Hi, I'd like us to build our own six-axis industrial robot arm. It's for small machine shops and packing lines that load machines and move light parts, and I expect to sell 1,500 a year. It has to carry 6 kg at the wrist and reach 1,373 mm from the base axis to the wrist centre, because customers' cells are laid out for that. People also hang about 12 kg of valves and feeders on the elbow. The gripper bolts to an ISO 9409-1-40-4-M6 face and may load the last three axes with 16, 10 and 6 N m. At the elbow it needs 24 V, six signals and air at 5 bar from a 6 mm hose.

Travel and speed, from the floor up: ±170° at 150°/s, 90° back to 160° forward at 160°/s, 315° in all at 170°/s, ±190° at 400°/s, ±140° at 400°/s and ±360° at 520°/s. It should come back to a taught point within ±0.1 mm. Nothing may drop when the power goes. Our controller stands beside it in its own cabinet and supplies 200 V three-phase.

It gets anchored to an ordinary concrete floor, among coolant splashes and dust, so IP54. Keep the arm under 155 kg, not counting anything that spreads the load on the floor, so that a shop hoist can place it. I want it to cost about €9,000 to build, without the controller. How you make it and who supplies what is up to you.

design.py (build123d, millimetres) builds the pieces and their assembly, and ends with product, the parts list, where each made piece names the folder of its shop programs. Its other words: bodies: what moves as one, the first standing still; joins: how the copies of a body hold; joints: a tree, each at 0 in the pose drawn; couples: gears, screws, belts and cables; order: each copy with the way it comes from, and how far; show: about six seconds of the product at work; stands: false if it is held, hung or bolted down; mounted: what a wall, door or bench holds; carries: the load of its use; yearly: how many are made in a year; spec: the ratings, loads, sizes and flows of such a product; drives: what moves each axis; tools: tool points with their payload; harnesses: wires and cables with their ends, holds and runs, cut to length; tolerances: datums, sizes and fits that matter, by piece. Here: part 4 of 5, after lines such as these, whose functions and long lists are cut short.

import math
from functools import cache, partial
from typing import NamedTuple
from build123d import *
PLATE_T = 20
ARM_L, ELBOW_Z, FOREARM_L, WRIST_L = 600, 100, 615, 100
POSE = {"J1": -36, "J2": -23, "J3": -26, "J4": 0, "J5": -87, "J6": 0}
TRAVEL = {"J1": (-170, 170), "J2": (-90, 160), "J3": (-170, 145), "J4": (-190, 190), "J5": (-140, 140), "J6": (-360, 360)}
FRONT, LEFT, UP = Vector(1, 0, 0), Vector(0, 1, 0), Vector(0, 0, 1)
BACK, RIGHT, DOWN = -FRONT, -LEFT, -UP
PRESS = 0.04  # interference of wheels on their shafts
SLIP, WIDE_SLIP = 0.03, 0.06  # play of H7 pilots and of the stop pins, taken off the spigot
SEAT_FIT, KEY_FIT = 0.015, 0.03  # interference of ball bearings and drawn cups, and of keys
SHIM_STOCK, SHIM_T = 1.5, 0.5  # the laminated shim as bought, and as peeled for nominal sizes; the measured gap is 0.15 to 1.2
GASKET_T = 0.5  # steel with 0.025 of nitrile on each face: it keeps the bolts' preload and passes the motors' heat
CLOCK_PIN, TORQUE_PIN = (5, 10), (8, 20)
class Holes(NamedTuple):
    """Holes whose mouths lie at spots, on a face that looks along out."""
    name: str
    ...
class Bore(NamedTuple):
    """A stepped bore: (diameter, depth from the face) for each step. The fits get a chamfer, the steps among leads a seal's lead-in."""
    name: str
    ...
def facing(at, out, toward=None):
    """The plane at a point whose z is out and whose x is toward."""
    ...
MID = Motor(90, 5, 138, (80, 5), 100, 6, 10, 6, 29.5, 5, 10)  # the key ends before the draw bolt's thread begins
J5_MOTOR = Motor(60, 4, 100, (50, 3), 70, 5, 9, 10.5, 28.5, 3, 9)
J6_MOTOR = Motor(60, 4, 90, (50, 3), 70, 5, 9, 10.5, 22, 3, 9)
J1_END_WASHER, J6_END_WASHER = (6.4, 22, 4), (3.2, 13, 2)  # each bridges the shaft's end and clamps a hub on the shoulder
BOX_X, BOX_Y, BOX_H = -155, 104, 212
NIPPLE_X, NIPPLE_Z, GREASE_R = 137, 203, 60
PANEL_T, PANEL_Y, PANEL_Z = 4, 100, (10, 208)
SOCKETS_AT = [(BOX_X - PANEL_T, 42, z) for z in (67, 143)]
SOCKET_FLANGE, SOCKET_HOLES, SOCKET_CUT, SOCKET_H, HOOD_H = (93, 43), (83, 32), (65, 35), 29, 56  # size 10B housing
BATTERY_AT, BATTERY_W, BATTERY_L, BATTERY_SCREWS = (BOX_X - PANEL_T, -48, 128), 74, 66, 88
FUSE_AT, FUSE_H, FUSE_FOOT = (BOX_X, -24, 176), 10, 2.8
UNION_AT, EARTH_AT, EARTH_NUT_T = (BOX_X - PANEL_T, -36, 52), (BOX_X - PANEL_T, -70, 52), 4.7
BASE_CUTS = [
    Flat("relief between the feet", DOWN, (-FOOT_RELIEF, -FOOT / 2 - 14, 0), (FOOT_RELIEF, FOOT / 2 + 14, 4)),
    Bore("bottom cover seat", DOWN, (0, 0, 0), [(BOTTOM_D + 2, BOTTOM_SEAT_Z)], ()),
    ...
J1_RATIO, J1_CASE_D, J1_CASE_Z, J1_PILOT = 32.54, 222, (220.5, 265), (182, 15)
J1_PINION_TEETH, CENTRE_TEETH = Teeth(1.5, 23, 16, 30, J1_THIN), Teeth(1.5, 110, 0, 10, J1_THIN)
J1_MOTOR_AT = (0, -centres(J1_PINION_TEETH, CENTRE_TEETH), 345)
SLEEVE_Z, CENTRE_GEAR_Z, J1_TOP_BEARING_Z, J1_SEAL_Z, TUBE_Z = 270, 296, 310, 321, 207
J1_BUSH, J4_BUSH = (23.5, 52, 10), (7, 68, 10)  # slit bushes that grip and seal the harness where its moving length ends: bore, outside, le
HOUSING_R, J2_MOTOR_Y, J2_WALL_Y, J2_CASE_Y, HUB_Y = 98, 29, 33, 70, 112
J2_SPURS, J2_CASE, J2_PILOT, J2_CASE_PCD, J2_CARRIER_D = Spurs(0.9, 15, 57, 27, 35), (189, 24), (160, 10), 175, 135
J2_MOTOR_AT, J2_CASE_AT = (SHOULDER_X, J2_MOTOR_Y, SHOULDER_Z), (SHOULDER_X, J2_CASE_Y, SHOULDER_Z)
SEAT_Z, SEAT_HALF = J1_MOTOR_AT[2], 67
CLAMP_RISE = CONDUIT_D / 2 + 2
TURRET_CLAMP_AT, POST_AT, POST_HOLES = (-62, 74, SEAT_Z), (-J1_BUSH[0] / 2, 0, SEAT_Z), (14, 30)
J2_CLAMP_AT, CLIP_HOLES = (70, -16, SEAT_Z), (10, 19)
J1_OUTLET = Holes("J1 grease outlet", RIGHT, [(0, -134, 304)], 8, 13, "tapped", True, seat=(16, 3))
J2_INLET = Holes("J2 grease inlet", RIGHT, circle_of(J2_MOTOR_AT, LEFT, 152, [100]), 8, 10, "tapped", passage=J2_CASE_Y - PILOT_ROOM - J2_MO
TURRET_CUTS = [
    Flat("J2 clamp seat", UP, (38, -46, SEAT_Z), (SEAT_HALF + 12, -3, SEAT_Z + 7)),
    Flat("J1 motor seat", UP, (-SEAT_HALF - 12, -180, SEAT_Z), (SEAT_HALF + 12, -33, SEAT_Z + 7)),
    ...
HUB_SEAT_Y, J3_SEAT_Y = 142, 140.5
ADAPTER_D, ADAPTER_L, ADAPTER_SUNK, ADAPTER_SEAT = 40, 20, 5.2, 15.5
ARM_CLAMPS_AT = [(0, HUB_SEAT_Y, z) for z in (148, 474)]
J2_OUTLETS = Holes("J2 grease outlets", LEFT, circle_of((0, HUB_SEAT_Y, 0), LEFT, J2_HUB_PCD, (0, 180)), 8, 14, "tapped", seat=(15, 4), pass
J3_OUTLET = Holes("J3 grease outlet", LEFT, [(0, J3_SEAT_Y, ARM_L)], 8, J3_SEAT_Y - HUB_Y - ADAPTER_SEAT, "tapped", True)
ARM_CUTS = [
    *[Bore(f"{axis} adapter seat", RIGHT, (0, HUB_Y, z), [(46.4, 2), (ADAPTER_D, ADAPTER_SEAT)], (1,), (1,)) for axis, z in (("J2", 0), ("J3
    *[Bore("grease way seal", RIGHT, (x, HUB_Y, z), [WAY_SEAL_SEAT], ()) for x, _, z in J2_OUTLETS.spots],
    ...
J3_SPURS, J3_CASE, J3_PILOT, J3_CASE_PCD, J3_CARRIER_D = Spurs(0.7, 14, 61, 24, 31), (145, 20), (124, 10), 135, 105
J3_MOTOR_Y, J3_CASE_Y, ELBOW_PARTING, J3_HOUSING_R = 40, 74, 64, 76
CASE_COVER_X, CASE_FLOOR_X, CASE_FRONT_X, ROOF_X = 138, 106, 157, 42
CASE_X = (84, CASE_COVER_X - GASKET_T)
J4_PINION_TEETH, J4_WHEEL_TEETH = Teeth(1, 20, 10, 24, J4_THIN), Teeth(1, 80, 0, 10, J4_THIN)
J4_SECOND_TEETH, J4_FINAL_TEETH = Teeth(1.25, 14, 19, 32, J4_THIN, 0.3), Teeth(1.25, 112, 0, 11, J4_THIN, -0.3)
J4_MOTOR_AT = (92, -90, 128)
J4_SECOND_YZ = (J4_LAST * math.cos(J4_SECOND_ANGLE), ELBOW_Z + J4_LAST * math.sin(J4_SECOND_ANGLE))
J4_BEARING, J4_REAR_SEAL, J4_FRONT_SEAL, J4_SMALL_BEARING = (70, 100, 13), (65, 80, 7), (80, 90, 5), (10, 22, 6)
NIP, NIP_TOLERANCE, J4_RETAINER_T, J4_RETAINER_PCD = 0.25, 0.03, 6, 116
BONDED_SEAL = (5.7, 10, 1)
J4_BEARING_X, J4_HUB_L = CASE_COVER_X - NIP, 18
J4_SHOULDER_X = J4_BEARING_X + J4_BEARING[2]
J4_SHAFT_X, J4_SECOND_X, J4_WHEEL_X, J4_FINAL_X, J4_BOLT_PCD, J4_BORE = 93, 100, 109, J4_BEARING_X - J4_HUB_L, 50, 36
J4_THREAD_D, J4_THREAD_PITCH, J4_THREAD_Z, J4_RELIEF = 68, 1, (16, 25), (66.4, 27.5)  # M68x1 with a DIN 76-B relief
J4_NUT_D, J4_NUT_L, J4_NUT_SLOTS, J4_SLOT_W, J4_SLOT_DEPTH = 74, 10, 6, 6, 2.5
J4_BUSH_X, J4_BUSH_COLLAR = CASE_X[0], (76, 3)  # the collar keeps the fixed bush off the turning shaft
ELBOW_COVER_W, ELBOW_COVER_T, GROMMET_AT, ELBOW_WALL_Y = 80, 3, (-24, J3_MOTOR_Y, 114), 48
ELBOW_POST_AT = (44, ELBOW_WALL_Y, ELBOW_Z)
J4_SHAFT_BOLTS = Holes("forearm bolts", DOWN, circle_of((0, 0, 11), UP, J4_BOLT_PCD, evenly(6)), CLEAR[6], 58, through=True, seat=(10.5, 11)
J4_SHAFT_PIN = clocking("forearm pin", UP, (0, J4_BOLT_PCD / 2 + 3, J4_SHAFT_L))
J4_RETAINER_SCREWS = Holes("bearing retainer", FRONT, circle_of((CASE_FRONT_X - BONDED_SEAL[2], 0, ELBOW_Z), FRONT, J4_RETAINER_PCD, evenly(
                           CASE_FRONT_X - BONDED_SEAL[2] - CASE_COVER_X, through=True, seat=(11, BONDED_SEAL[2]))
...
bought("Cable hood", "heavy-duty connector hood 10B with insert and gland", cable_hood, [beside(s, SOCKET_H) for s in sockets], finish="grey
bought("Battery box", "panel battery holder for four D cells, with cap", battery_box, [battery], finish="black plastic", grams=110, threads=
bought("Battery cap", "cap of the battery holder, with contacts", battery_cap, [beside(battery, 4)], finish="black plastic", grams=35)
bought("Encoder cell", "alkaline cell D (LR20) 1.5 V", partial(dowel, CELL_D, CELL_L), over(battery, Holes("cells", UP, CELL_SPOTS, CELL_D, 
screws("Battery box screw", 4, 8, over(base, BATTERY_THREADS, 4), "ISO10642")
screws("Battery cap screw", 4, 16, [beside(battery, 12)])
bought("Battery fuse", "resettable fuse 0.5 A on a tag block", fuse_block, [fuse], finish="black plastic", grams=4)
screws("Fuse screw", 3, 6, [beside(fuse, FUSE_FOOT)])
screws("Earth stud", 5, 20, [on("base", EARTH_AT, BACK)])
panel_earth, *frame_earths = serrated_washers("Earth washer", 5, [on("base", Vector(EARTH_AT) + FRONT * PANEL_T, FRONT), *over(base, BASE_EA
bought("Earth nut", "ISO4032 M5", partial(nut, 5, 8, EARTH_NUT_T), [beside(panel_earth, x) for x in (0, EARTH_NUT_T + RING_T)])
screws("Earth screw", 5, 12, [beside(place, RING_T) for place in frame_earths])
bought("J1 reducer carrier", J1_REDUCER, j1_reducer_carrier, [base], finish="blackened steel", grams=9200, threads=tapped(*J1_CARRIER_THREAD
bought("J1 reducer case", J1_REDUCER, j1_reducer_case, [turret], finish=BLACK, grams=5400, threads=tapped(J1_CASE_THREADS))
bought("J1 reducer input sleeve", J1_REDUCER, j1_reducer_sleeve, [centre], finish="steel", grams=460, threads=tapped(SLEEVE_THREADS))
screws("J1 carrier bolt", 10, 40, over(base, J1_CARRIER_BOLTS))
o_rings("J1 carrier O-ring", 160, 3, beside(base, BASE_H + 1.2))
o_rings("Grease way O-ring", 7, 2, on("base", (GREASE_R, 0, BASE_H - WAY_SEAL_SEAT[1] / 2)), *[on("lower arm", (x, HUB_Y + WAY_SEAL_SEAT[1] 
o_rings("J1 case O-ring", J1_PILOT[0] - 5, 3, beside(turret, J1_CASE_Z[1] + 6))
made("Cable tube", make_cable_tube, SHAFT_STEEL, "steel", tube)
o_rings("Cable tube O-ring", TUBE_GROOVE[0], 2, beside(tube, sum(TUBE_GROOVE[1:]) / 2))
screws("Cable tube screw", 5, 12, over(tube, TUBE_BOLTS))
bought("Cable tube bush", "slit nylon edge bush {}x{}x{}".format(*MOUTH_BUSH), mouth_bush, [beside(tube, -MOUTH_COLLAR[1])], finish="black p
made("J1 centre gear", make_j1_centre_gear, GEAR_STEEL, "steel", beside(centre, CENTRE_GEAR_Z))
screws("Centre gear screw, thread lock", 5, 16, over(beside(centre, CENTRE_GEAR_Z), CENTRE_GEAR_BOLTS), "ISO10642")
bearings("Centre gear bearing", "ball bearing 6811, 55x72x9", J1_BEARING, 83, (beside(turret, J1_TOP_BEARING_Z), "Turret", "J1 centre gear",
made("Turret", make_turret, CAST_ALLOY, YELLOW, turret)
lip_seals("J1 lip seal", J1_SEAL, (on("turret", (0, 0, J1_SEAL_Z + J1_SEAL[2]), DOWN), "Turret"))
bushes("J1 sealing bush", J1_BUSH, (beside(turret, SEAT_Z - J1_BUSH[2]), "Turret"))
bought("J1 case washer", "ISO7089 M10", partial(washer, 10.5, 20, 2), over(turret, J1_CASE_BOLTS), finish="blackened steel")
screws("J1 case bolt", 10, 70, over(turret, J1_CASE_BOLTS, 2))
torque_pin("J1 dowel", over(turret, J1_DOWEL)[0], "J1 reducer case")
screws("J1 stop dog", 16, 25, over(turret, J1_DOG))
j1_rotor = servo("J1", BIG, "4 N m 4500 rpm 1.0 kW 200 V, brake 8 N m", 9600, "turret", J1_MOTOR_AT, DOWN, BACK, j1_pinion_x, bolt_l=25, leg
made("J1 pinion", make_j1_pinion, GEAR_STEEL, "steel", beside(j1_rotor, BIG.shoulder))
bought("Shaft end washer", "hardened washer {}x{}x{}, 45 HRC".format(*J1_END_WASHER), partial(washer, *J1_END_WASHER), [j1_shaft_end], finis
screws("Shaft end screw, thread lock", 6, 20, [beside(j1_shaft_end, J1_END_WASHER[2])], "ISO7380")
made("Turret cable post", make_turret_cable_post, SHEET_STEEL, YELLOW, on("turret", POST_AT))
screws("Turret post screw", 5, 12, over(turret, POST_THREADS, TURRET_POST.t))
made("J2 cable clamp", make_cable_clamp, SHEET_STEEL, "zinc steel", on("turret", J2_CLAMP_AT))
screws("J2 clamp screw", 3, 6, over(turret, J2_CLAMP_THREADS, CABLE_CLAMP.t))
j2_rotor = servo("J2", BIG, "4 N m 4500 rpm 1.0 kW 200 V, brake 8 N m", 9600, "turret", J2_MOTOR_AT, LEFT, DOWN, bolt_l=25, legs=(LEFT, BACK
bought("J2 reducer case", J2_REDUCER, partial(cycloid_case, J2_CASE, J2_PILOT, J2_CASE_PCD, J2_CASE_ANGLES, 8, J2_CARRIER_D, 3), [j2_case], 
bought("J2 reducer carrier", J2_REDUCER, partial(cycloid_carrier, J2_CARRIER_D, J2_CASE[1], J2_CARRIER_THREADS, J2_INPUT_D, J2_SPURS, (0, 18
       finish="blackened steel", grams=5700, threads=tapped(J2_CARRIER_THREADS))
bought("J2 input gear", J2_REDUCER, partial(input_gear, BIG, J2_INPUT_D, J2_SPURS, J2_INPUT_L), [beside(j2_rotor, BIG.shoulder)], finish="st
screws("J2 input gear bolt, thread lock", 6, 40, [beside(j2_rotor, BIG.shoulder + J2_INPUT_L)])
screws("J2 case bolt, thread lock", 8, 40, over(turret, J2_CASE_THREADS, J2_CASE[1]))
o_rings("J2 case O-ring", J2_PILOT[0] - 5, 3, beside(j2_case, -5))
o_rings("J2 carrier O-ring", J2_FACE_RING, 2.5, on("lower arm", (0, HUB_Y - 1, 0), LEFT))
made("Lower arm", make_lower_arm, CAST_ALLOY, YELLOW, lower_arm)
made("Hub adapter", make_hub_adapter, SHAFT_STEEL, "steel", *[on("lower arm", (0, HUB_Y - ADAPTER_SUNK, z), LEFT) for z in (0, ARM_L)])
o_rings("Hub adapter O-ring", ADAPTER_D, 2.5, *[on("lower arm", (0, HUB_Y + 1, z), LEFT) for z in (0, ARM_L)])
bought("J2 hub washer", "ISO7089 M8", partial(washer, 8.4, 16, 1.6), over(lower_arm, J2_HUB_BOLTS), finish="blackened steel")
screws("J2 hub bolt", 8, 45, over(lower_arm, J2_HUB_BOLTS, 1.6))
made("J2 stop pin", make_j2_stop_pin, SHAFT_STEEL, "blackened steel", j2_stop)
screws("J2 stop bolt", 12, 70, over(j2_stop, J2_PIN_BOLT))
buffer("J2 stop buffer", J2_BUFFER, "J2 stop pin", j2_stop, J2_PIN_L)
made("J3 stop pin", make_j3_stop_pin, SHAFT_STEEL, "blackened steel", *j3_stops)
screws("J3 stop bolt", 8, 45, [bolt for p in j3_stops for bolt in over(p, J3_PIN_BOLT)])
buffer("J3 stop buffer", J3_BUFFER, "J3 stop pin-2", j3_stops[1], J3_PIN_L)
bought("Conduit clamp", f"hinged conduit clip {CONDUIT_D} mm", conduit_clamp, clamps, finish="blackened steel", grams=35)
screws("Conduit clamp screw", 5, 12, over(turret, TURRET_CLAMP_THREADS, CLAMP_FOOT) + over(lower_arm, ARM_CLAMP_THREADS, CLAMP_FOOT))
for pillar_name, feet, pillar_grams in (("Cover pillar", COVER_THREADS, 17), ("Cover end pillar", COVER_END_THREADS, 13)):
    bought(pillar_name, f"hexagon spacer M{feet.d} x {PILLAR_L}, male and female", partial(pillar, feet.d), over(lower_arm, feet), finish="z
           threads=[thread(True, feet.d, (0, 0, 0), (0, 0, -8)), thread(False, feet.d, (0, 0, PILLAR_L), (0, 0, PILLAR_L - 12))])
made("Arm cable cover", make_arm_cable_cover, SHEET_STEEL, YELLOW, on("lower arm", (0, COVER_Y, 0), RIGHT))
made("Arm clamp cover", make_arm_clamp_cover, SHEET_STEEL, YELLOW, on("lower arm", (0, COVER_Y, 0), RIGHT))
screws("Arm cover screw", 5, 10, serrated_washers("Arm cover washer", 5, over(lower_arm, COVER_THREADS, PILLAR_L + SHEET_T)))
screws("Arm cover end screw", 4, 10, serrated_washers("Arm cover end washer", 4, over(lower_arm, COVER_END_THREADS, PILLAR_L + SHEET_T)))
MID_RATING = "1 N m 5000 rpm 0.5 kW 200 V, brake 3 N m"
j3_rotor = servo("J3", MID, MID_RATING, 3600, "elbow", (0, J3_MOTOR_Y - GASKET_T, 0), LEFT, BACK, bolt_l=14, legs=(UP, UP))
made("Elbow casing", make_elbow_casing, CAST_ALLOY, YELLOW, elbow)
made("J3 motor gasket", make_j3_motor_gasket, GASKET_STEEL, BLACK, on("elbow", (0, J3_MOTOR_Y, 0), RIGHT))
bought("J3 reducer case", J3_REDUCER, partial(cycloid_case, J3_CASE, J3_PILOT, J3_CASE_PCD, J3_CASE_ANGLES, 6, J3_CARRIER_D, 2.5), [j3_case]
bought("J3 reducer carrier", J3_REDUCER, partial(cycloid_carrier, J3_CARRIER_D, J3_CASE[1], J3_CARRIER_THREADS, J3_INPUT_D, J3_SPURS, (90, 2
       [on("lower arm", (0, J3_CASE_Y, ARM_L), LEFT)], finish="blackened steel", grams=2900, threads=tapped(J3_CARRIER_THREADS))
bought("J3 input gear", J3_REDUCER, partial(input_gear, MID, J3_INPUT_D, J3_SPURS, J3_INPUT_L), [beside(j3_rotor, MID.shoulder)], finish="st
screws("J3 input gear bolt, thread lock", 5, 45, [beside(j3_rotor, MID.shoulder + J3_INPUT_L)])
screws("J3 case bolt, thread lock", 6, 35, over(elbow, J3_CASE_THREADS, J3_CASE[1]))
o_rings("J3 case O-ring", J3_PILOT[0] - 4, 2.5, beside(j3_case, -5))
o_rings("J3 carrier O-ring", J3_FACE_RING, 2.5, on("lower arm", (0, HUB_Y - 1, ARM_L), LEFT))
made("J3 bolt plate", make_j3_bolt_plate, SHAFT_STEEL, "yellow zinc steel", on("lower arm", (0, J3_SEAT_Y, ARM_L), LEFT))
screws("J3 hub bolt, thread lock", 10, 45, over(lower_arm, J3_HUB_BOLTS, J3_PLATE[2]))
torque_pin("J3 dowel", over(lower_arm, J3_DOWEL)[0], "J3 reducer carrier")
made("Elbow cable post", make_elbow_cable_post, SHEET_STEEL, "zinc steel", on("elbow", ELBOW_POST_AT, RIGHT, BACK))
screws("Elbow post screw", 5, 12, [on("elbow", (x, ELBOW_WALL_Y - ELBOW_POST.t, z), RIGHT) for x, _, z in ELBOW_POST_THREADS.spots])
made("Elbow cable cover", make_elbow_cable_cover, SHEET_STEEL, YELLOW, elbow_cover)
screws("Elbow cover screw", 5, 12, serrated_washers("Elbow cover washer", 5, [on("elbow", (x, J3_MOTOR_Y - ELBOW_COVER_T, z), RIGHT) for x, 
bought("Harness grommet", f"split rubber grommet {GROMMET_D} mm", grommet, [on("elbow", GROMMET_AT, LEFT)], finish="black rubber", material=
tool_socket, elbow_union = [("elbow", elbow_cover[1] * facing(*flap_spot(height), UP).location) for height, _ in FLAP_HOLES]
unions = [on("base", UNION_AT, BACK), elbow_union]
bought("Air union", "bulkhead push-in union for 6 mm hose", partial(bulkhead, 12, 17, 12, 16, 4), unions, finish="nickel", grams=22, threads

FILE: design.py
bought("Air union nut", "lock nut M12x1", partial(nut, 12, 17, 4), [beside(p, -t - 4) for p, t in zip(unions, (PANEL_T, ELBOW_COVER_T))], finish="nickel", grams=4,
       threads=[thread(False, 12, (0, 0, 0), (0, 0, 4), 1)])
bought("Tool socket", "round panel socket, 8 pins, M20 body, potted at the back", partial(bulkhead, 20, 27, 26, 30), [tool_socket], finish=BLACK, grams=45, threads=[thread(True, 20, (0, 0, 0), (0, 0, -10), 1.5)])
bought("Tool socket nut", "lock nut M20x1.5", partial(nut, 20, 24, 4), [beside(tool_socket, -ELBOW_COVER_T - 4)], finish="nickel", grams=6, threads=[thread(False, 20, (0, 0, 0), (0, 0, 4), 1.5)])

# ---- J4
j4_axis, j4_second_axis = Vector(0, 0, ELBOW_Z), Vector(0, *J4_SECOND_YZ)
j4_pinion_x, j4_wheel_x = mesh(J4_MOTOR_AT, j4_second_axis, J4_WHEEL_TEETH, FRONT)
j4_second_x, j4_final_x = mesh(j4_second_axis, j4_axis, J4_FINAL_TEETH, FRONT)
j4_rotor = servo("J4", MID, MID_RATING, 3600, "elbow", J4_MOTOR_AT, FRONT, DOWN, j4_pinion_x, (45, 225, 315), 14, (LEFT, LEFT))
j4_line, j4_second_line = on("elbow", j4_axis, FRONT), on("elbow", j4_second_axis, FRONT, j4_second_x)
made("J4 pinion", make_j4_pinion, GEAR_STEEL, "steel", beside(j4_rotor, MID.shoulder))
j4_shaft_end = beside(j4_rotor, MID.shoulder + J4_PINION_TEETH.end)
screws("Draw bolt", 5, 16, [beside(j4_shaft_end, 7)], "ROD")
bought("Draw bolt washer", "conical spring washer 5.3x15x1.2", partial(washer, 5.3, 15, 1.2), [j4_shaft_end], finish="steel", material="spring steel")
bought("Draw bolt nut, thread lock", "ISO4032 M5", partial(nut, 5, 8, 4.7), [beside(j4_shaft_end, 1.2)])
made("J4 pinion shaft", make_j4_pinion_shaft, GEAR_STEEL, "steel", beside(j4_second_line, J4_SECOND_X, "J4 second gear"))
made("J4 second gear", make_j4_second_gear, GEAR_STEEL, "steel", on("elbow", j4_second_axis + FRONT * J4_WHEEL_X, FRONT, j4_wheel_x, "J4 second gear"))
j4_shaft = on("forearm", (J4_SHAFT_X, 0, 0), FRONT)
made("J4 hollow shaft", make_j4_hollow_shaft, SHAFT_STEEL, "steel", j4_shaft)
made("J4 final gear", make_j4_final_gear, GEAR_STEEL, "steel", on("elbow", j4_axis + FRONT * J4_FINAL_X, FRONT, j4_final_x, "forearm"))
join("press", ("J4 second gear", "J4 pinion shaft"), ("J4 final gear", "J4 hollow shaft"))
made("J4 bearing nut, thread lock", make_j4_bearing_nut, SHAFT_STEEL, "steel", on("forearm", (J4_FINAL_X, 0, 0), BACK))
SPECS["J4 hollow shaft"]["threads"] = [thread(True, J4_THREAD_D, *[(0, 0, z) for z in J4_THREAD_Z], J4_THREAD_PITCH)]
SPECS["J4 bearing nut, thread lock"]["threads"] = [thread(False, J4_THREAD_D, (0, 0, 0), (0, 0, J4_NUT_L), J4_THREAD_PITCH)]
bearings("J4 bearing", "preloaded crossed roller bearing RB7013, 70x100x13, C 19.4 kN, C0 27.7 kN", J4_BEARING, 350, (beside(j4_line, J4_BEARING_X), "Gear case cover", "forearm", "J4 hollow shaft"))
retainer = on("elbow", j4_axis + FRONT * J4_BEARING_X, BACK)
made("J4 bearing retainer", make_j4_bearing_retainer, "structural steel S355", "steel", retainer)
bought("J4 retainer seal washer", "bonded seal {}x{}x{}, steel with a nitrile lip".format(*BONDED_SEAL), partial(washer, *BONDED_SEAL), over(elbow, J4_RETAINER_SCREWS), finish="zinc steel", material=SHAFT_STEEL)
screws("J4 retainer screw, thread lock", 5, 25, over(elbow, J4_RETAINER_SCREWS, BONDED_SEAL[2]))
bearings("J4 second bearing", "BEARING 6900", J4_SMALL_BEARING, 10,
         (beside(j4_second_line, J4_SECOND_X), None, "J4 second gear", "J4 pinion shaft"), (beside(j4_second_line, CASE_COVER_X), "Gear case cover", "J4 second gear", "J4 pinion shaft"))
lip_seals("J4 lip seal", J4_REAR_SEAL, (beside(j4_line, CASE_FLOOR_X - 13), "Elbow casing"))
lip_seals("J4 front lip seal", J4_FRONT_SEAL, (on("elbow", j4_axis + FRONT * CASE_FRONT_X, BACK), "Gear case cover"))
bushes("J4 sealing bush", (*J4_BUSH, J4_BUSH_COLLAR), (beside(j4_line, J4_BUSH_X - J4_BUSH_COLLAR[1]), "Elbow casing"))
made("Gear case gasket", make_gear_case_gasket, GASKET_STEEL, BLACK, on("elbow", (CASE_X[1], 0, 0), FRONT, LEFT))
made("Gear case cover", make_gear_case_cover, CAST_ALLOY, YELLOW, elbow)
screws("Gear case bolt", 6, 25, over(elbow, CASE_BOLTS))
locating_pins("Gear case", "elbow", CASE_DOWELS, "Elbow casing")
bought("Grease nipple", "grease nipple DIN 71412 A M8", grease_nipple, [on("base", (NIPPLE_X, 0, NIPPLE_Z), FRONT), *over(turret, J2_INLET), *over(elbow, J3_INLET), over(elbow, J4_PORTS)[0]],
       finish="zinc steel", grams=6, threads=[thread(True, 8, (0, 0, 0), (0, 0, -6))])
screws("Grease plug, thread sealant", 8, 10, [*over(turret, J1_OUTLET), *over(lower_arm, J2_OUTLETS), *over(lower_arm, J3_OUTLET), over(elbow, J4_PORTS)[1]])

# ---- forearm and J5
j5_axes = [Vector(x, 0, 0) for x in (J5_MOTOR_X, J5_SECOND_X, J5_THIRD_X, FOREARM_L)]
(j5_pinion_x, wheel2_x), (second_x, wheel3_x), (third_x, _) = [mesh(a, b, t, LEFT) for a, b, t in zip(j5_axes, j5_axes[1:], (J5_WHEEL2_TEETH, J5_WHEEL3_TEETH, J5_FINAL_TEETH))]
made("Forearm", make_forearm, CAST_ALLOY, YELLOW, forearm)
o_rings("Forearm O-ring", ROOT_GROOVE[0], 2, on("forearm", (ROOT_SEAT_X + ROOT_GROOVE[2] / 2, 0, 0), FRONT))
screws("Forearm bolt, thread lock", 6, 70, over(j4_shaft, J4_SHAFT_BOLTS))
j5_rotor = servo("J5", J5_MOTOR, "0.65 N m 4000 rpm 200 W 200 V, brake 1.2 N m", 1400, "forearm", (J5_MOTOR_X, GASKET_T - CHEEK_Y, 0), RIGHT, BACK, j5_pinion_x)
made("Wrist motor gasket", make_wrist_motor_gasket, GASKET_STEEL, BLACK, on("forearm", (J5_MOTOR_X, -CHEEK_Y, 0), LEFT), on("wrist", (WRIST_FRONT_X, 0, 0), FRONT))
j5_pinion = beside(j5_rotor, J5_MOTOR.shoulder)
made("J5 pinion", make_j5_pinion, GEAR_STEEL, "steel", j5_pinion)
screws("J5 set screw, thread lock", 3, 4, [p for h in SET_SCREWS for p in over(j5_pinion, h)], "ISO4026")
axles = [on("forearm", p + LEFT * AXLE_PILOT, RIGHT) for p in AXLE_SEATS]
made("J5 gear axle", make_j5_gear_axle, GEAR_STEEL, "steel", *axles)
screws("J5 axle screw, thread lock", 5, 10, over(forearm, AXLE_THREADS, AXLE_RIM), "ISO7380")
second, third = [partial(on, "forearm", p + LEFT * J5_GEARS_Y, RIGHT, body=b) for p, b in zip(j5_axes[1:], ("J5 second gear", "J5 third gear"))]
made("J5 second pinion", make_j5_second_pinion, GEAR_STEEL, "steel", second(second_x))
made("J5 second gear", make_j5_second_gear, GEAR_STEEL, "steel", beside(second(wheel2_x), J5_SECOND_TEETH.start - J5_WHEEL2_TEETH.end))
made("J5 third pinion", make_j5_third_pinion, GEAR_STEEL, "steel", third(third_x))
made("J5 third gear", make_j5_third_gear, GEAR_STEEL, "steel", beside(third(wheel3_x), J5_THIRD_TEETH.end))
bought("J5 needle bearing", "drawn cup needle bearing HK0808, 8x12x8", partial(washer, NEEDLES[0] + NEEDLE_PLAY, *NEEDLES[1:]), [beside(gear(), z) for gear in (second, third) for z in (0.5, 10)], finish="steel", grams=3)
join("press", ("J5 second gear", "J5 second pinion"), ("J5 third gear", "J5 third pinion"), *zip(every("J5 needle bearing"), ["J5 second pinion"] * 2 + ["J5 third pinion"] * 2))
bought("J5 axle clip", "DIN6799 7", e_clip, [on("forearm", p + LEFT * (GEAR_FLOOR_Y + AXLE_PILOT - AXLE_GROOVE[1]), RIGHT) for p in j5_axes[1:3]])
made("J5 final gear", make_j5_final_gear, GEAR_STEEL, "steel", on("wrist", (0, J5_FINAL_Y, 0), LEFT))
screws("J5 final gear bolt, thread lock", 5, 25, over(PLACES["J5 final gear"][0], J5_FINAL_BOLTS))
bought("Clocking pin", "slotted spring pin ISO 8752 {}x{}".format(*CLOCK_PIN), partial(spring_pin, *CLOCK_PIN),
       over(j4_shaft, J4_SHAFT_PIN, -CLOCK_PIN[1] / 2) + over(PLACES["J5 final gear"][0], J5_FINAL_PIN, -CLOCK_PIN[1] / 2), finish="blackened steel", material="spring steel")
join("press", ("Clocking pin-1", "J4 hollow shaft"), ("Clocking pin-2", "Wrist housing"))
pivot = on("wrist", (0, TRUNNION_Y, 0), LEFT)
made("J5 hollow pivot", make_j5_hollow_pivot, SHAFT_STEEL, "steel", pivot)
bought("J5 end play shim", f"laminated shim ring 40.1x43.5x{SHIM_T}, bought {SHIM_STOCK} thick and peeled to the measured gap in layers of 0.05", partial(washer, 40.1, 43.5, SHIM_T), [on("wrist", (0, MOTOR_SIDE_Y, 0), LEFT)], finish="steel", material="spring steel")

screws("J5 pivot bolt, thread lock", 4, 20, over(pivot, PIVOT_BOLTS))
cheeks = [on("forearm", (FOREARM_L, GEAR_FLOOR_Y, 0), LEFT), on("forearm", (FOREARM_L, MOTOR_SIDE_Y, 0), RIGHT)]
bearings("J5 bearing", "ball bearing 6808-2RS, 40x52x7", J5_BEARING, 34, (cheeks[0], "Forearm", "wrist", "J5 final gear"), (cheeks[1], "Forearm", "wrist", "J5 hollow pivot"))
lip_seals("J5 lip seal", J5_SEAL, (on("forearm", (FOREARM_L, -CHEEK_Y - 1.5, 0), RIGHT), "Forearm"), (beside(cheeks[1], 8.5), "Forearm"))  # the first keeps grease in, the second water out
lead_clip = beside(over(pivot, PIVOT_CLIP_THREAD)[0], turn=P_CLIP_TURN)
bought("J6 lead clip", f"nylon P-clip {P_CLIP_D} mm", p_clip, [lead_clip], finish="black plastic", material="PA6")
screws("J6 lead clip screw, thread lock", 3, 6, [beside(lead_clip, 2 * P_CLIP_T)], "ISO7380")
gear_side = on("forearm", (0, GEAR_SIDE_Y, 0), RIGHT)
gear_cover = beside(gear_side, GASKET_T)
made("Gear cover gasket", make_gear_cover_gasket, GASKET_STEEL, BLACK, gear_side)
made("J5 gear cover", make_j5_gear_cover, "aluminium 5052-H32", YELLOW, gear_cover)
screws("Gear cover screw", 5, 12, over(gear_cover, GEAR_COVER_SCREWS), "ISO10642")
screws("J5 grease plug, thread sealant", 6, 6, over(gear_cover, J5_PORTS), "ISO7380")
motor_side = on("forearm", (0, MOTOR_SIDE_Y, 0), LEFT)
made("Motor cover gasket", make_motor_cover_gasket, "foam", "black foam", motor_side)  # closed-cell, so soft that the cover's free end stays down on it
made("J5 motor cover", make_j5_motor_cover, CAST_ALLOY, YELLOW, motor_side)
screws("Motor cover bolt", 6, 16, over(motor_side, MOTOR_COVER_BOLTS))
made("Forearm cable post", make_forearm_cable_post, SHEET_STEEL, "zinc steel", on("forearm", FOREARM_POST_AT, LEFT))
made("J6 cable clamp", make_j6_cable_clamp, SHEET_STEEL, "zinc steel", *[on("forearm", at, LEFT, toe) for at, toe in J6_CLAMPS_AT])
screws("Cable clamp screw", 3, 6, over(forearm, FOREARM_POST_THREADS, FOREARM_POST.t) + over(forearm, J6_CLAMP_THREADS, J6_CLAMP.t))

# ---- wrist and J6
J6_REDUCER = "strain wave reducer, size 17, 50:1, with crossed roller bearing and lip seal, output drilled to order"
j6_case = on("wrist", (BODY_X[1], 0, 0), FRONT)
made("Wrist housing", make_wrist_housing, CAST_ALLOY, YELLOW, wrist)
o_rings("J5 trunnion O-ring", *TRUNNION_RING, *[on("wrist", side * TRUNNION_RING_Y, side) for side in (RIGHT, LEFT)])
made("Flange body gasket", make_flange_body_gasket, GASKET_STEEL, BLACK, on("wrist", (WRIST_FRONT_X, 0, 0), FRONT, LEFT))
made("Wrist flange body", make_wrist_flange_body, "aluminium 6061-T6", YELLOW, wrist)
screws("Flange body bolt", 5, 25, over(wrist, BODY_BOLTS))
screws("J6 grease plug, thread sealant", 6, 6, [p for port in J6_PORTS for p in over(wrist, port)], "ISO7380")
locating_pins("Flange body", "wrist", BODY_DOWELS, "Wrist housing")
j6_rotor = servo("J6", J6_MOTOR, "0.4 N m 4500 rpm 130 W 200 V, brake 0.65 N m", 1100, "wrist", (WRIST_FRONT_X, 0, 0), FRONT, LEFT)
bought("J6 reducer case", J6_REDUCER, strain_wave_case, [j6_case], finish=BLACK, grams=430)
bought("J6 reducer output", J6_REDUCER, strain_wave_output, [on("flange", (BODY_X[1], 0, 0), FRONT)], finish="blackened steel", grams=190, threads=tapped(J6_OUTPUT_THREADS))
bought("J6 wave generator", J6_REDUCER, wave_generator, [beside(j6_rotor, J6_MOTOR.shoulder)], finish="steel", grams=60)
bought("Wave generator washer", "hardened washer {}x{}x{}, 45 HRC".format(*J6_END_WASHER), partial(washer, *J6_END_WASHER), [beside(j6_rotor, J6_MOTOR.shaft_l + 0.5)], finish="steel", material=SHAFT_STEEL)
screws("Wave generator screw, thread lock", 3, 10, [beside(j6_rotor, J6_MOTOR.shaft_l + 0.5 + J6_END_WASHER[2])])
screws("J6 case bolt, thread lock", 4, 30, over(wrist, J6_CASE_THREADS, J6_CASE[1]))
o_rings("J6 case O-ring", J6_FACE_RING, 2, beside(j6_case, J6_GROOVE / 2))
tool_flange = on("flange", (J6_OUTPUT_X, 0, 0), FRONT)
made("Tool flange", make_tool_flange, SHAFT_STEEL, "blackened steel", tool_flange)
screws("Tool flange screw, thread lock", 3, 10, over(tool_flange, TOOL_FLANGE_BOLTS))
bought("Tool flange dowel", "ISO2338 4x12", partial(dowel, 4, 12), over(tool_flange, TOOL_FLANGE_DOWEL, -15))
join("press", ("Tool flange dowel", "J6 reducer output"))


def copies(name):
    piece = SHAPES[name]()
    return [place * piece for _, place in PLACES[name]]


# ================================================================ joints and drives
def point(link, *at):
    return [round(v, 3) for v in (LINKS[link] * Pos(*at)).position]


def way(link, direction):
    return [round(v, 6) for v in (LINKS[link] * Pos(direction)).position - LINKS[link].position]


def hinge(name, link, moves, at, axis):
    joint = {"name": name, "type": "hinge", "on": link, "moves": moves, "at": point(link, *at), "axis": way(link, axis)}
    return joint | ({"range": [end - POSE[name] for end in TRAVEL[name]]} if name in TRAVEL else {})


def gears(follows, drive, small, large, pinion, wheel):
    return {"follows": follows, "drive": drive, "ratio": -large.count / small.count, "between": [pinion + "-1", wheel + "-1"]}


def reducer(follows, drive, ratio, fast, slow):
    return {"follows": follows, "drive": drive, "ratio": ratio, "between": [fast + "-1", slow + "-1"], "unit": True}


# Each range is the axis's own; the controller also keeps the links off each other and off the floor
JOINTS = [
    hinge("J1", "base", "turret", (0, 0, sum(J1_CASE_Z) / 2), UP),
    hinge("J2", "turret", "lower arm", J2_CASE_AT, LEFT),
    hinge("J3", "lower arm", "elbow", (0, J3_CASE_Y, ARM_L), RIGHT),
    hinge("J4", "elbow", "forearm", (J4_FINAL_X, 0, ELBOW_Z), FRONT),
    hinge("J5", "forearm", "wrist", (FOREARM_L, 0, 0), RIGHT),
    hinge("J6", "wrist", "flange", (J6_OUTPUT_X, 0, 0), FRONT),
    *[hinge(name, link, name, at, axis) for name, link, at, axis in [
        ("J1 centre gear", "turret", (0, 0, J1_TOP_BEARING_Z), UP),
        ("J1 rotor", "turret", J1_MOTOR_AT, UP),
        ("J2 rotor", "turret", J2_MOTOR_AT, LEFT),
        ("J3 rotor", "elbow", (0, J3_MOTOR_Y, 0), LEFT),
        ("J4 second gear", "elbow", (J4_FINAL_X, *J4_SECOND_YZ), FRONT),
        ("J4 rotor", "elbow", J4_MOTOR_AT, FRONT),
        ("J5 third gear", "forearm", (J5_THIRD_X, J5_FINAL_Y, 0), RIGHT),
        ("J5 second gear", "forearm", (J5_SECOND_X, J5_FINAL_Y, 0), RIGHT),
        ("J5 rotor", "forearm", (J5_MOTOR_X, 0, 0), RIGHT),
        ("J6 rotor", "wrist", (0, 0, 0), FRONT)]]]
COUPLES = [
    reducer("J1 centre gear", "J1", -J1_RATIO, "J1 reducer input sleeve", "J1 reducer carrier"),
    gears("J1 rotor", "J1 centre gear", J1_PINION_TEETH, CENTRE_TEETH, "J1 pinion", "J1 centre gear"),
    reducer("J2 rotor", "J2", J2_SPURS.ratio, "J2 input gear", "J2 reducer carrier"),
    reducer("J3 rotor", "J3", J3_SPURS.ratio, "J3 input gear", "J3 reducer carrier"),
    gears("J4 second gear", "J4", J4_SECOND_TEETH, J4_FINAL_TEETH, "J4 pinion shaft", "J4 final gear"),
    gears("J4 rotor", "J4 second gear", J4_PINION_TEETH, J4_WHEEL_TEETH, "J4 pinion", "J4 second gear"),
    gears("J5 third gear", "J5", J5_THIRD_TEETH, J5_FINAL_TEETH, "J5 third pinion", "J5 final gear"),
    gears("J5 second gear", "J5 third gear", J5_SECOND_TEETH, J5_WHEEL3_TEETH, "J5 second pinion", "J5 third gear"),
    gears("J5 rotor", "J5 second gear", J5_PINION_TEETH, J5_WHEEL2_TEETH, "J5 pinion", "J5 second gear"),
    reducer("J6 rotor", "J6", -J6_RATIO, "J6 wave generator", "J6 reducer output")]
# J2 and J3 are rated by their motors: 4 N m x 153 x 0.8, and 1 N m x 175 x 0.8.
# At full speed the motors of J2 and J6, wound for 4500 rpm, run at 4080 and 4330, and J3's, for 5000 rpm, at 4967.
RATINGS = {"J1": (490, 1225, 150), "J2": (490, 1029, 160), "J3": (140, 400, 170), "J4": (28, 70, 400), "J5": (20, 45, 400), "J6": (14, 34, 520)}  # N m rated and peak, degrees a second


# ================================================================ tolerances
FAR_FITS = {**dict.fromkeys(("J2 adapter seat", "J3 adapter seat", "stop seat", "zero pins", "J4 shaft pilot"), 0.1),  # position zones of the fits that lie far from their datum
            **dict.fromkeys(("J1 zero pin", "J2 zero pin", "J3 zero pin", "J1 dowel"), 0.06), "J5 motor pilot": 0.04,
            **dict.fromkeys(("right bearing and seal seats", "left bearing and seal seats", "axle pilots"), 0.05)}  # 0.5 mrad across the J5 bearings; the eccentric axles take it up in the meshes


def close_fits(cuts):
    """Each pilot, bearing seat and reamed hole is H7, and held in position within its set-up; the largest are milled, not bored."""
    spots = []
    for cut in cuts:
        if isinstance(cut, Bore) and cut.fits:
            depths = [0] + [depth for _, depth in cut.steps]
            spots += [(Vector(cut.at) - cut.out * (depths[k] + depths[k + 1]) / 2, cut.steps[k][0], cut.name) for k in cut.fits]
        elif isinstance(cut, Holes) and cut.kind == "reamed":
            spots += [(Vector(p) - cut.out * cut.depth / 2, cut.d, cut.name) for p in cut.spots]
    return {"general": "ISO 2768-mK",
            "features": [{"at": [round(v, 3) for v in at], "d": d, "size": "H7", "position": FAR_FITS.get(name, 0.03 if d <= 100 else 0.06)} for at, d, name in spots]}

TOLERANCES = {name: close_fits(cuts) for name, cuts in {
    "Base": BASE_CUTS, "Turret": TURRET_CUTS, "Lower arm": ARM_CUTS, "Elbow casing": ELBOW_CUTS, "Gear case cover": CASE_COVER_CUTS, "Forearm": FOREARM_CUTS,
    "Wrist housing": WRIST_CUTS, "Wrist flange body": FLANGE_BODY_CUTS, "Tool flange": TOOL_FLANGE_CUTS}.items()}


def tolerate(name, datums, *features):
    drawing = TOLERANCES.setdefault(name, close_fits([]))
    drawing["datums"] = [list(at) for at in datums]
    drawing["features"] += features


def turned_fit(d, z, size):
    return {"at": [0, 0, z], "d": d, "size": size, "position": 0.03}


def level(at, within=0.05):
    return {"at": list(at), "place": within}


tolerate("Lower arm", [(0, HUB_Y, -35), (0, HUB_Y + 10, 0)])
tolerate("Hub adapter", [(16, 0, 0)], turned_fit(ADAPTER_D - SLIP, ADAPTER_L / 2, "js7"))
tolerate("Tool flange", [(10, 0, 0), (0, 0, 2)], *[turned_fit(d, z - 2, size) for (d, z), size in zip(TOOL_FLANGE.outside + TOOL_FLANGE.inside, ("h8", "H7", "H7"))])
tolerate("Gear case cover", [(CASE_COVER_X, -100, ELBOW_Z), (CASE_COVER_X + 6, 0, ELBOW_Z)], level((J4_SHOULDER_X, 0, ELBOW_Z + 47.5), NIP_TOLERANCE))
# The five lengths that leave the gap for the J5 shim.
tolerate("Forearm", [(FOREARM_L, GEAR_FLOOR_Y, 32), (FOREARM_L, GEAR_FLOOR_Y + 4, 0)],
         level((FOREARM_L, GEAR_FLOOR_Y + J5_BEARING[2], 24.5)), level((FOREARM_L, MOTOR_SIDE_Y - J5_BEARING[2], 24.5), 0.07))
tolerate("Wrist housing", [(0, -TRUNNION_Y, 0)], level((15, TRUNNION_Y, 0), 0.1))
tolerate("J5 final gear", [(0, 0, J5_FINAL_L)], level((21, 0, J5_SHOULDER)))
tolerate("J5 hollow pivot", [(15, 0, 0)], level((21, 0, PIVOT_COLLAR)))
# The needle bearings' fits, and the wheels' seats, which carry their torque by interference alone.
tolerate("J5 gear axle", [(9, 0, AXLE_PILOT), (J5_AXLE.outside[0][0] / 2, 0, AXLE_PILOT / 2)], {"at": list(AXLE_THROW + UP * 20), "d": NEEDLES[0], "size": "h5"})
for pinion_name, shoulder_z, seat_z in (("J5 second pinion", J5_SECOND_TEETH.start, 4), ("J5 third pinion", J5_THIRD_TEETH.end, 14)):
    tolerate(pinion_name, [(9, 0, shoulder_z), (0, 0, shoulder_z)], turned_fit(NEEDLES[1] - SEAT_FIT, shoulder_z, "JS6"), turned_fit(17 + PRESS, seat_z, [0, 0.011]))


# ================================================================ order of assembly
def put(link, direction, travel, *names):
    """One step: all copies of each piece named, or the copy or group named."""
    listed = [c for n in names for c in (every(n) if n in PLACES else [n])]
    return {"put": listed, "from": way(link, direction), "travel": travel}


def in_turn(link, direction, travel, *names):
    return [put(link, direction, travel, *([n] if isinstance(n, str) else n)) for n in names]


def group(name, first, *steps):
    return {"group": name, "steps": [{"put": put("base", UP, 0, *first)["put"]}, *steps]}


def rings(name, copy=1):
    return f"{name} outer ring-{copy}", f"{name} inner ring-{copy}"


def motor_group(axis, link, out, *fitted):
    """A motor with its key, and what goes on over its shaft."""
    rotor = PLACES[f"{axis} motor rotor"][0][1]
    key = {"put": [f"{axis} key-1"], "from": list((rotor * Pos(FRONT)).position - rotor.position), "travel": 10}
    unit = [n for n in (f"{axis} motor", f"{axis} motor rotor", f"{axis} encoder") if n in PLACES]
    return group(f"{axis} drive", unit, key, *in_turn(link, out, 70, *fitted))


def along_axis(copy, travel, sign=1):
    name, _, k = copy.rpartition("-")
    place = PLACES[name][int(k) - 1][1]
    return {"put": [copy], "from": list((place * Pos(UP * sign)).position - place.position), "travel": travel}


j5_drive = motor_group("J5", "forearm", RIGHT, "Wrist motor gasket-1", "J5 pinion")
j5_drive["steps"] += [along_axis(n, 10) for n in every("J5 set screw, thread lock")]
ORDER = [
    {"put": ["Floor plate-1"]},
    group("J1 reducer", ["J1 reducer carrier", "J1 reducer case", "J1 reducer input sleeve"],
          group("tube", ["Cable tube"], put("base", UP, 140, "Cable tube O-ring")),
          *in_turn("base", DOWN, 150, "@tube", "Cable tube screw", "Cable tube bush", "J1 carrier O-ring"),
          *in_turn("base", UP, 90, "J1 case O-ring", "J1 dowel", "J1 centre gear", "Centre gear screw, thread lock", rings("Centre gear bearing"))),
    group("pedestal", ["Base"], *in_turn("base", UP, 30, "Grease way O-ring-1", "@J1 reducer"), put("base", DOWN, 240, "J1 carrier bolt"),
          *in_turn("base", DOWN, 20, "Bottom cover gasket", "Base bottom cover", "Bottom cover screw, thread lock"),
          *in_turn("base", UP, 90, "J1 stop", "J1 stop bolt"), put("base", FRONT, 20, "Grease nipple-1")),
    *in_turn("base", UP, 50, "@pedestal", "Foot washer", "Foot bolt"),
    group("turret", ["Turret"], *in_turn("turret", DOWN, 70, "J1 lip seal", "J1 stop dog")),
    *in_turn("turret", UP, 110, "@turret", "J1 case washer", "J1 case bolt", "J1 sealing bush", "Turret cable post", "Turret post screw", "J2 cable clamp", "J2 clamp screw", "Conduit clamp-1", ("Conduit clamp screw-1", "Conduit clamp screw-2")),
    put("turret", RIGHT, 20, "Grease nipple-2"),
    motor_group("J1", "turret", DOWN, "J1 motor O-ring", "J1 pinion", "Shaft end washer", "Shaft end screw, thread lock"),
    *in_turn("turret", UP, 70, "@J1 drive", "J1 motor bolt, thread lock"),
    group("J2 reducer", ["J2 reducer case", "J2 reducer carrier"], put("turret", RIGHT, 30, "J2 case O-ring")),
    group("lower arm", ["Lower arm"], *in_turn("lower arm", RIGHT, 90, "J2 stop pin", "J2 stop bolt", "J2 stop buffer", "J3 stop pin-1", "J3 stop bolt-1", every("Grease way O-ring")[1:])),
    *in_turn("turret", LEFT, 70, "@J2 reducer", "J2 case bolt, thread lock", "J2 carrier O-ring", "Hub adapter-1", "Hub adapter O-ring-1", "@lower arm", "J2 hub washer", "J2 hub bolt", every("Grease plug, thread sealant")[1:3],
             ("Conduit clamp-2", "Conduit clamp-3"), every("Conduit clamp screw")[2:], "Cover pillar", "Cover end pillar"),
    motor_group("J2", "turret", LEFT, "J2 motor O-ring", "J2 input gear", "J2 input gear bolt, thread lock"),
    *in_turn("turret", RIGHT, 100, "@J2 drive", "J2 motor bolt, thread lock", "Grease plug, thread sealant-1"),
    group("forearm", ["Forearm"],
          *in_turn("forearm", RIGHT, 50, "J5 lip seal-1", "J5 gear axle", "J5 axle screw, thread lock"),
          put("forearm", LEFT, 30, "J5 lip seal-2"),
          group("wrist housing", ["Wrist housing"], *in_turn("forearm", RIGHT, 20, "Clocking pin-2", "J5 trunnion O-ring-1"), put("forearm", LEFT, 20, "J5 trunnion O-ring-2")),
          put("forearm", FRONT, 120, "@wrist housing"),
          # Each J5 bearing is pressed onto its trunnion on the bench, by a sleeve on the inner ring. The cheeks are warmed to 70 C, which opens
          # their seats by 0.05, so the outer rings slide home with no load on the balls. The shim's gap is measured once the right side is bolted and cold.
          group("J5 final gear", ["J5 final gear"], put("forearm", LEFT, 40, *rings("J5 bearing", 1))),
          *in_turn("forearm", RIGHT, 60, "@J5 final gear", "J5 final gear bolt, thread lock"),
          group("J5 pivot", ["J5 hollow pivot"], *in_turn("forearm", RIGHT, 40, "J5 end play shim", rings("J5 bearing", 2))),
          *in_turn("forearm", LEFT, 40, "@J5 pivot", "J5 pivot bolt, thread lock", "J6 lead clip", "J6 lead clip screw, thread lock"),
          group("J5 second gear", ["J5 second pinion"], *in_turn("forearm", LEFT, 20, "J5 second gear", "J5 needle bearing-1"), put("forearm", RIGHT, 20, "J5 needle bearing-2")),
          group("J5 third gear", ["J5 third pinion"], *in_turn("forearm", RIGHT, 20, "J5 third gear", "J5 needle bearing-4"), put("forearm", LEFT, 20, "J5 needle bearing-3")),
          *in_turn("forearm", RIGHT, 60, "@J5 second gear", "@J5 third gear"),
          put("forearm", BACK, 14, "J5 axle clip"),
          j5_drive,
          *in_turn("forearm", LEFT, 135, "@J5 drive", "J5 motor bolt, thread lock", "Forearm cable post", "J6 cable clamp", "Cable clamp screw"),
          *in_turn("forearm", RIGHT, 20, "Gear cover gasket", "J5 gear cover", "Gear cover screw", "J5 grease plug, thread sealant"),
          put("forearm", BACK, 20, "Forearm O-ring")),
    group("elbow", ["Elbow casing"],
          group("J4 second gear", ["J4 pinion shaft"], *in_turn("elbow", BACK, 30, "J4 second gear", rings("J4 second bearing", 1)), put("elbow", FRONT, 30, *rings("J4 second bearing", 2))),
          # The pinion shaft goes into mesh from the side, its wheel behind the final gear and its bearing in front, then forward into the cover, which is warmed to 70 C.
          group("gear case cover", ["Gear case cover"], *in_turn("elbow", BACK, 30, rings("J4 bearing"), "J4 bearing retainer"),
                *in_turn("elbow", FRONT, 90, "J4 retainer seal washer", "J4 retainer screw, thread lock", "J4 front lip seal", "J4 hollow shaft", "Clocking pin-1"),
                *in_turn("elbow", BACK, 60, "J4 final gear", "J4 bearing nut, thread lock"),
                {"put": ["@J4 second gear"], "path": [way("elbow", BACK * (J4_SMALL_BEARING[2] + 0.6)), way("elbow", (j4_second_axis - j4_axis).normalized() * 60)]}),
          *in_turn("elbow", FRONT, 70, "J4 lip seal", "Gear case dowel", "Gear case diamond pin", "Gear case gasket", "@gear case cover", "Gear case bolt", ("Grease nipple-4", "Grease plug, thread sealant-5"), "@forearm"),
          motor_group("J4", "elbow", FRONT, "J4 motor O-ring", "Draw bolt", "J4 pinion", "Draw bolt washer", "Draw bolt nut, thread lock"),
          *in_turn("elbow", BACK, 100, "Forearm bolt, thread lock", "J4 sealing bush"),
          *in_turn("elbow", RIGHT, 100, "Elbow cable post", "Elbow post screw", "Grease nipple-3"),
          *in_turn("elbow", BACK, 100, "@J4 drive", "J4 motor bolt, thread lock"),
          group("J3 reducer", ["J3 reducer case", "J3 reducer carrier"], put("elbow", LEFT, 30, "J3 dowel"), put("elbow", RIGHT, 30, "J3 case O-ring")),
          *in_turn("elbow", LEFT, 70, "@J3 reducer", "J3 case bolt, thread lock", "J3 carrier O-ring", "Hub adapter-2", "Hub adapter O-ring-2", "J3 stop pin-2", "J3 stop bolt-2", "J3 stop buffer"),
          motor_group("J3", "elbow", LEFT, "J3 motor gasket", "J3 input gear", "J3 input gear bolt, thread lock"),
          *in_turn("elbow", RIGHT, 90, "@J3 drive", "J3 motor bolt, thread lock")),
    put("elbow", RIGHT, 40, "@elbow"),
    *in_turn("lower arm", LEFT, 60, "J3 bolt plate", "J3 hub bolt, thread lock", "Grease plug, thread sealant-4"),
    group("J6 unit", ["Wrist flange body"], *[along_axis(n, 10) for n in every("J6 grease plug, thread sealant")],
          motor_group("J6", "wrist", FRONT, "Wrist motor gasket-2", "J6 wave generator", "Wave generator washer", "Wave generator screw, thread lock"),
          *in_turn("wrist", BACK, 40, "@J6 drive", "J6 motor bolt, thread lock"),
          group("J6 reducer", ["J6 reducer output", "J6 reducer case"], put("wrist", FRONT, 20, "Tool flange dowel")),
          *in_turn("wrist", FRONT, 40, "J6 case O-ring", "@J6 reducer", "J6 case bolt, thread lock", "Tool flange", "Tool flange screw, thread lock")),
    *in_turn("wrist", FRONT, 110, "Flange body dowel", "Flange body diamond pin", "Flange body gasket", "@J6 unit", "Flange body bolt"),
    group("elbow cover", ["Elbow cable cover"], put("elbow", LEFT, 20, "Harness grommet"),
          along_axis("Tool socket-1", 20), along_axis("Tool socket nut-1", 12, -1), along_axis("Air union-2", 20), along_axis("Air union nut-2", 12, -1)),
    put("elbow", BACK, 130, "@elbow cover"),
    *in_turn("elbow", RIGHT, 20, "Elbow cover washer", "Elbow cover screw"),
    *in_turn("base", BACK, 60, "Panel gasket", ("Earth washer-2", "Earth washer-3"), ("Earth screw-1", "Earth screw-2")),

    *in_turn("lower arm", LEFT, 40, "Earth washer-4", "Earth screw-3"),
    *[along_axis(f"{axis} {kind} plug-1", 8) for axis, kind in PLUG_PLACES],  # the harness is drawn in through the open base; its panel is wired, and closed after it
    group("panel", ["Connector panel"],
          *in_turn("base", BACK, 80, "Panel socket", "Socket screw", "Battery box", "Battery box screw", "Air union-1", "Earth stud", "Base post screw"),
          *in_turn("base", FRONT, 30, "Air union nut-1", "Base cable post", "Base post nut", "Battery fuse", "Fuse screw", "Earth washer-1", "Earth nut-1", "Earth nut-2")),
    *in_turn("base", BACK, 140, "@panel", "Panel screw"),
    *in_turn("lower arm", LEFT, 40, "Arm cable cover", "Arm clamp cover", "Arm cover washer", "Arm cover end washer", "Arm cover screw", "Arm cover end screw"),
    *in_turn("forearm", LEFT, 30, "Motor cover gasket", "J5 motor cover", "Motor cover bolt"),
    *in_turn("base", BACK, 80, "Encoder cell", "Battery cap", "Battery cap screw", "Cable hood")]


# ================================================================ wiring
# The amplifiers, brake outputs, fuses and the two-channel stop circuit are in the controller, beyond the two hoods.
# Power socket:  200 V three-phase from one amplifier an axis (J1, J2 7.3 A, 23 A peak; J3, J4 2.7 A, 9 A peak; J5, J6 1.5 A, 5 A peak),
#                and 90 V for each brake (0.2 A; J5, J6 0.08 A). A stop takes both away, and the brakes close by their springs.
# Signal socket: 5 V, 0.2 A and a twisted serial pair for each encoder, whose screen has a pin at every plug and is earthed in the controller;
#                24 V, 0.5 A and six signals for the tool socket.
# Earth:         the insert's leading PE contact goes to the base's own lug, a strap from that lug to the panel, pin 41 to the lower arm, and a wire to each motor, which is bolted to its casting.
#                The sheet covers are bonded by the serrated washers under their screws.
# Battery box:   6 V from four cells, fused at 0.5 A, keeps the encoders' counts over a pair of its own
HEAVY, FINE = ("AWG16 flex 600 V", "AWG22 flex 600 V", 0.2), ("AWG24 PTFE 600 V", "AWG24 PTFE 600 V", 0.08)  # motor wire, brake wire, brake current
AXIS_WIRES = {"J1": (*HEAVY, 7.3), "J2": (*HEAVY, 7.3), "J3": (*HEAVY, 2.7), "J4": (*HEAVY, 2.7), "J5": (*FINE, 1.5), "J6": (*FINE, 1.4)}
ENCODER_CORES = [("5V", "red", 0.2), ("0V", "black", 0.2), ("SD+", "white", 0.02), ("SD-", "blue", 0.02), ("screen", "green", 0)]
BACKUP_WIRES = [("6V", "orange", 0.01), ("6V return", "grey", 0.01)]
TOOL_CORES = [("24V", "red"), ("0V", "blue"), ("RI1", "white"), ("RI2", "brown"), ("RI3", "green"), ("RO1", "yellow"), ("RO2", "grey"), ("HBK", "pink")]
CONDUIT, EARTH_WIRE = "grey conduit 22", "2.5 mm2 flex green-yellow"
LOOP_R, LOOP_Y = 29, 68  # the J6 leads' turn round the J5 axis winds and unwinds like a clock spring, and is not twisted
INLINE_X, INLINE_Y = 418, 38
INLINE_Z = {("J5", "power"): -18, ("J5", "encoder"): -6, ("J6", "encoder"): 6, ("J6", "power"): 18}
INSERT_X, GLAND_X = BOX_X - PANEL_T + 10, BOX_X - PANEL_T - SOCKET_H - HOOD_H - 24
in_base, in_turret, in_arm, in_elbow, in_forearm = (partial(point, link) for link in list(LINKS)[:5])


def end(link, by, at, out, **words):
    return {"by": by, "at": point(link, *at), "out": way(link, out), **words}


def end_at(place, by, **words):
    return {"by": by, "at": [round(v, 3) for v in place.position], "out": [round(v, 6) for v in place.z_axis.direction], **words}


def hold(link, at, along, **words):
    return {"at": point(link, *at), "along": way(link, along), **words}


def covered(cover, *via):
    return {"via": list(via), "cover": cover}


def power_wires(axis, start, first_pin, finish):
    phase, brake, brake_amps, amps = AXIS_WIRES[axis]
    leads = [(f"{axis} {net}", f"{phase} {colour}", amps) for net, colour in zip("UVW", ("red", "white", "black"))]
    leads += [("PE", f"{phase} green-yellow", 0), (f"{axis} BK+", f"{brake} brown", brake_amps), (f"{axis} BK-", f"{brake} blue", brake_amps)]
    return [[net, f"{start}.{first_pin + k}", f"{finish}.{k + 1}", wire, load] for k, (net, wire, load) in enumerate(leads)]


def encoder_line(axis, start, first_pin, finish):
    """Its single wires and its cable. Where a line twists through the wrist, only the data pair has a jacket."""
    cores = [[f"{axis} {net}", str(first_pin + k), str(k + 1), colour, amps] for k, (net, colour, amps) in enumerate(ENCODER_CORES)]
    loose, kind, d = (2, "1x2x0.14", 2.2) if axis in ("J5", "J6") else (0, "grey 2x2x0.14", 4)
    return ([[net, f"{start}.{a}", f"{finish}.{b}", f"AWG26 PTFE {colour}", amps] for net, a, b, colour, amps in cores[:loose]],
            {"kind": f"{kind} screened twisted-pair robot cable with drain wire", "d": d, "from": start, "to": finish, "cores": cores[loose:]})


def ring_end(place, out, screw_copy):
    link, seat = place
    return {**end_at(seat, "ring M5", on=screw_copy), "out": way(link, out), "row": [round(v, 6) for v in seat.z_axis.direction]}


def inline_plug(axis, kind, out, **words):
    return end("forearm", "Micro-Fit 2x3" if kind == "power" else "Nano-Fit 2x4", (INLINE_X, INLINE_Y, INLINE_Z[axis, kind]), out,
               row=way("forearm", FRONT), body="forearm", keyed=f"marked {axis}", fitted_in_place=True, **words)


def motor_leads(axis, motor, holds, runs):
    """The leads of a wrist motor, as far as their in-line plugs in the forearm."""
    plugs = {kind: inline_plug(axis, kind, LEFT, mates=f"Arm.{axis}_{kind}") for kind in ("power", "encoder")}
    supply, pair = encoder_line(axis, "motor", 7, "encoder")
    backup = [[net, f"motor.{pin + 6}", f"encoder.{pin}", f"AWG26 PTFE {colour}", amps] for pin, (net, colour, amps) in enumerate(BACKUP_WIRES, 6)]
    return {"name": f"{axis} leads", "after": "Flange body bolt-1", "ends": {"motor": motor, **plugs}, "holds": holds, "runs": runs,
            "wires": power_wires(axis, "motor", 1, "power") + supply + backup, "cables": [pair]}


def floor_cable(name, copy, d, amps, length, far):
    """A connection cable, from its hood to where it runs on over the floor to the controller."""
    _, y, z = SOCKETS_AT[copy - 1]
    return {"name": name, "after": f"Cable hood-{copy}",
            "ends": {"hood": end("base", "heavy-duty 42", (GLAND_X, y, z), BACK, on=f"Panel socket-{copy}", drawn=f"Cable hood-{copy}", amps=10),
                     "controller": end("base", "open", (*far, d / 2 - PLATE_T), FRONT)},
            "runs": [["hood", length, "controller"]],
            "cables": [{"kind": "ready-made robot connection cable", "d": d, "from": "hood", "to": "controller", "amps": amps}]}


ENCODER_LINES = [encoder_line(axis, "signal", 5 * k + 1, f"{axis}_encoder") for k, axis in enumerate(AXIS_WIRES)]
clip_eye = lead_clip[1] * facing((P_CLIP_REACH, 0, P_CLIP_D / 2 + P_CLIP_T), LEFT).location
ARM_HARNESS = {
    "name": "Arm", "after": "J4 encoder plug-1",
    "ends": {
        **{name: end("base", "heavy-duty 42", (INSERT_X, y, z), FRONT, on="Connector panel-1", drawn=f"Panel socket-{k + 1}", amps=10, keyed="coding pins")
           for k, (name, (_, y, z)) in enumerate(zip(("power", "signal"), SOCKETS_AT))},
        **{name: end("base", "solder", Vector(BATTERY_AT) + (BATTERY_L - 4, 0, z), FRONT, on="Battery box-1") for name, z in (("cells_plus", 24), ("cells_minus", 0))},
        "fuse": end("base", "solder", Vector(FUSE_AT) + (FUSE_H, 9, 0), FRONT, on="Battery fuse-1", row=way("base", LEFT), pitch=5),
        "plus": hold("base", (-78, -24, 110), DOWN, by="splice"),
        "minus": hold("base", (-72, -48, 92), DOWN, by="splice"),
        "base_earth": ring_end(frame_earths[1], LEFT, "Earth screw-2"),
        "arm_earth": ring_end(frame_earths[2], DOWN, "Earth screw-3"),
        "air_in": end("base", "fitting", Vector(UNION_AT) + FRONT * 10, FRONT, on="Air union-1"),
        "air_out": end_at(elbow_union[1] * facing((0, 0, -10), DOWN).location, "fitting", on="Air union-2"),
        "tool": end_at(tool_socket[1] * facing((0, 0, -10), DOWN).location, "solder", on="Tool socket-1", row=way("elbow", LEFT), pitch=1.8),
        **{f"{axis}_{kind}": end_at(place, "M12 8" if kind == "encoder" else "M23 6" if axis in ("J1", "J2") else "M12 power 6",
                                    on=f"{axis} {'motor' if kind == 'power' else kind}-1", drawn=f"{axis} {kind} plug-1", keyed=f"marked {axis}", fitted_in_place=True)
           for (axis, kind), place in PLUG_PLACES.items()},
        **{f"{axis}_{kind}": inline_plug(axis, kind, RIGHT, mates=f"{axis} leads.{kind}") for axis, kind in INLINE_Z}},
    "holds": {
        "base_tie": hold("base", (-35.5,-12,57), FRONT, tie="Base cable post-1"),
        "J1_bush": hold("turret", (0, 0, SEAT_Z - J1_BUSH[2] / 2), UP, by="J1 sealing bush-1"),
        "turret_tie": hold("turret", (0, 0, SEAT_Z + TURRET_POST.leg - TIE_BACK), UP, tie="Turret cable post-1"),
        "J1_fork": hold("turret", (-60, -12, 492), BACK),
        "J2_fork": hold("turret", Vector(J2_CLAMP_AT) + (CABLE_CLAMP.toe - TIE_BACK, 0, CABLE_CLAMP.leg + 6), FRONT, tie="J2 cable clamp-1"),
        "turret_clamp": hold("turret", Vector(TURRET_CLAMP_AT) + UP * CLAMP_RISE, LEFT, by="Conduit clamp-1"),
        **{name: hold("lower arm", Vector(at) + LEFT * CLAMP_RISE, UP, by=f"Conduit clamp-{k + 2}") for k, (name, at) in enumerate(zip(("lower_clamp", "upper_clamp"), ARM_CLAMPS_AT))},
        "arm_fork": hold("lower arm", (0, HUB_SEAT_Y + CLAMP_RISE, 295), UP),
        "grommet": hold("elbow", GROMMET_AT, RIGHT, by="Harness grommet-1"),
        "elbow_tie": hold("elbow", (ELBOW_POST_AT[0] - ELBOW_POST.toe + TIE_BACK, ELBOW_WALL_Y - ELBOW_POST.leg - 5.5, ELBOW_Z), FRONT, tie="Elbow cable post-1"),
        "J4_bush": hold("elbow", (J4_BUSH_X - J4_BUSH_COLLAR[1] + J4_BUSH[2] / 2, 0, ELBOW_Z), FRONT, by="J4 sealing bush-1"),
        "forearm_tie": hold("forearm", Vector(FOREARM_POST_AT) + (FOREARM_POST.toe - TIE_BACK, FOREARM_POST.leg - 5.5, 0), FRONT, tie="Forearm cable post-1")},
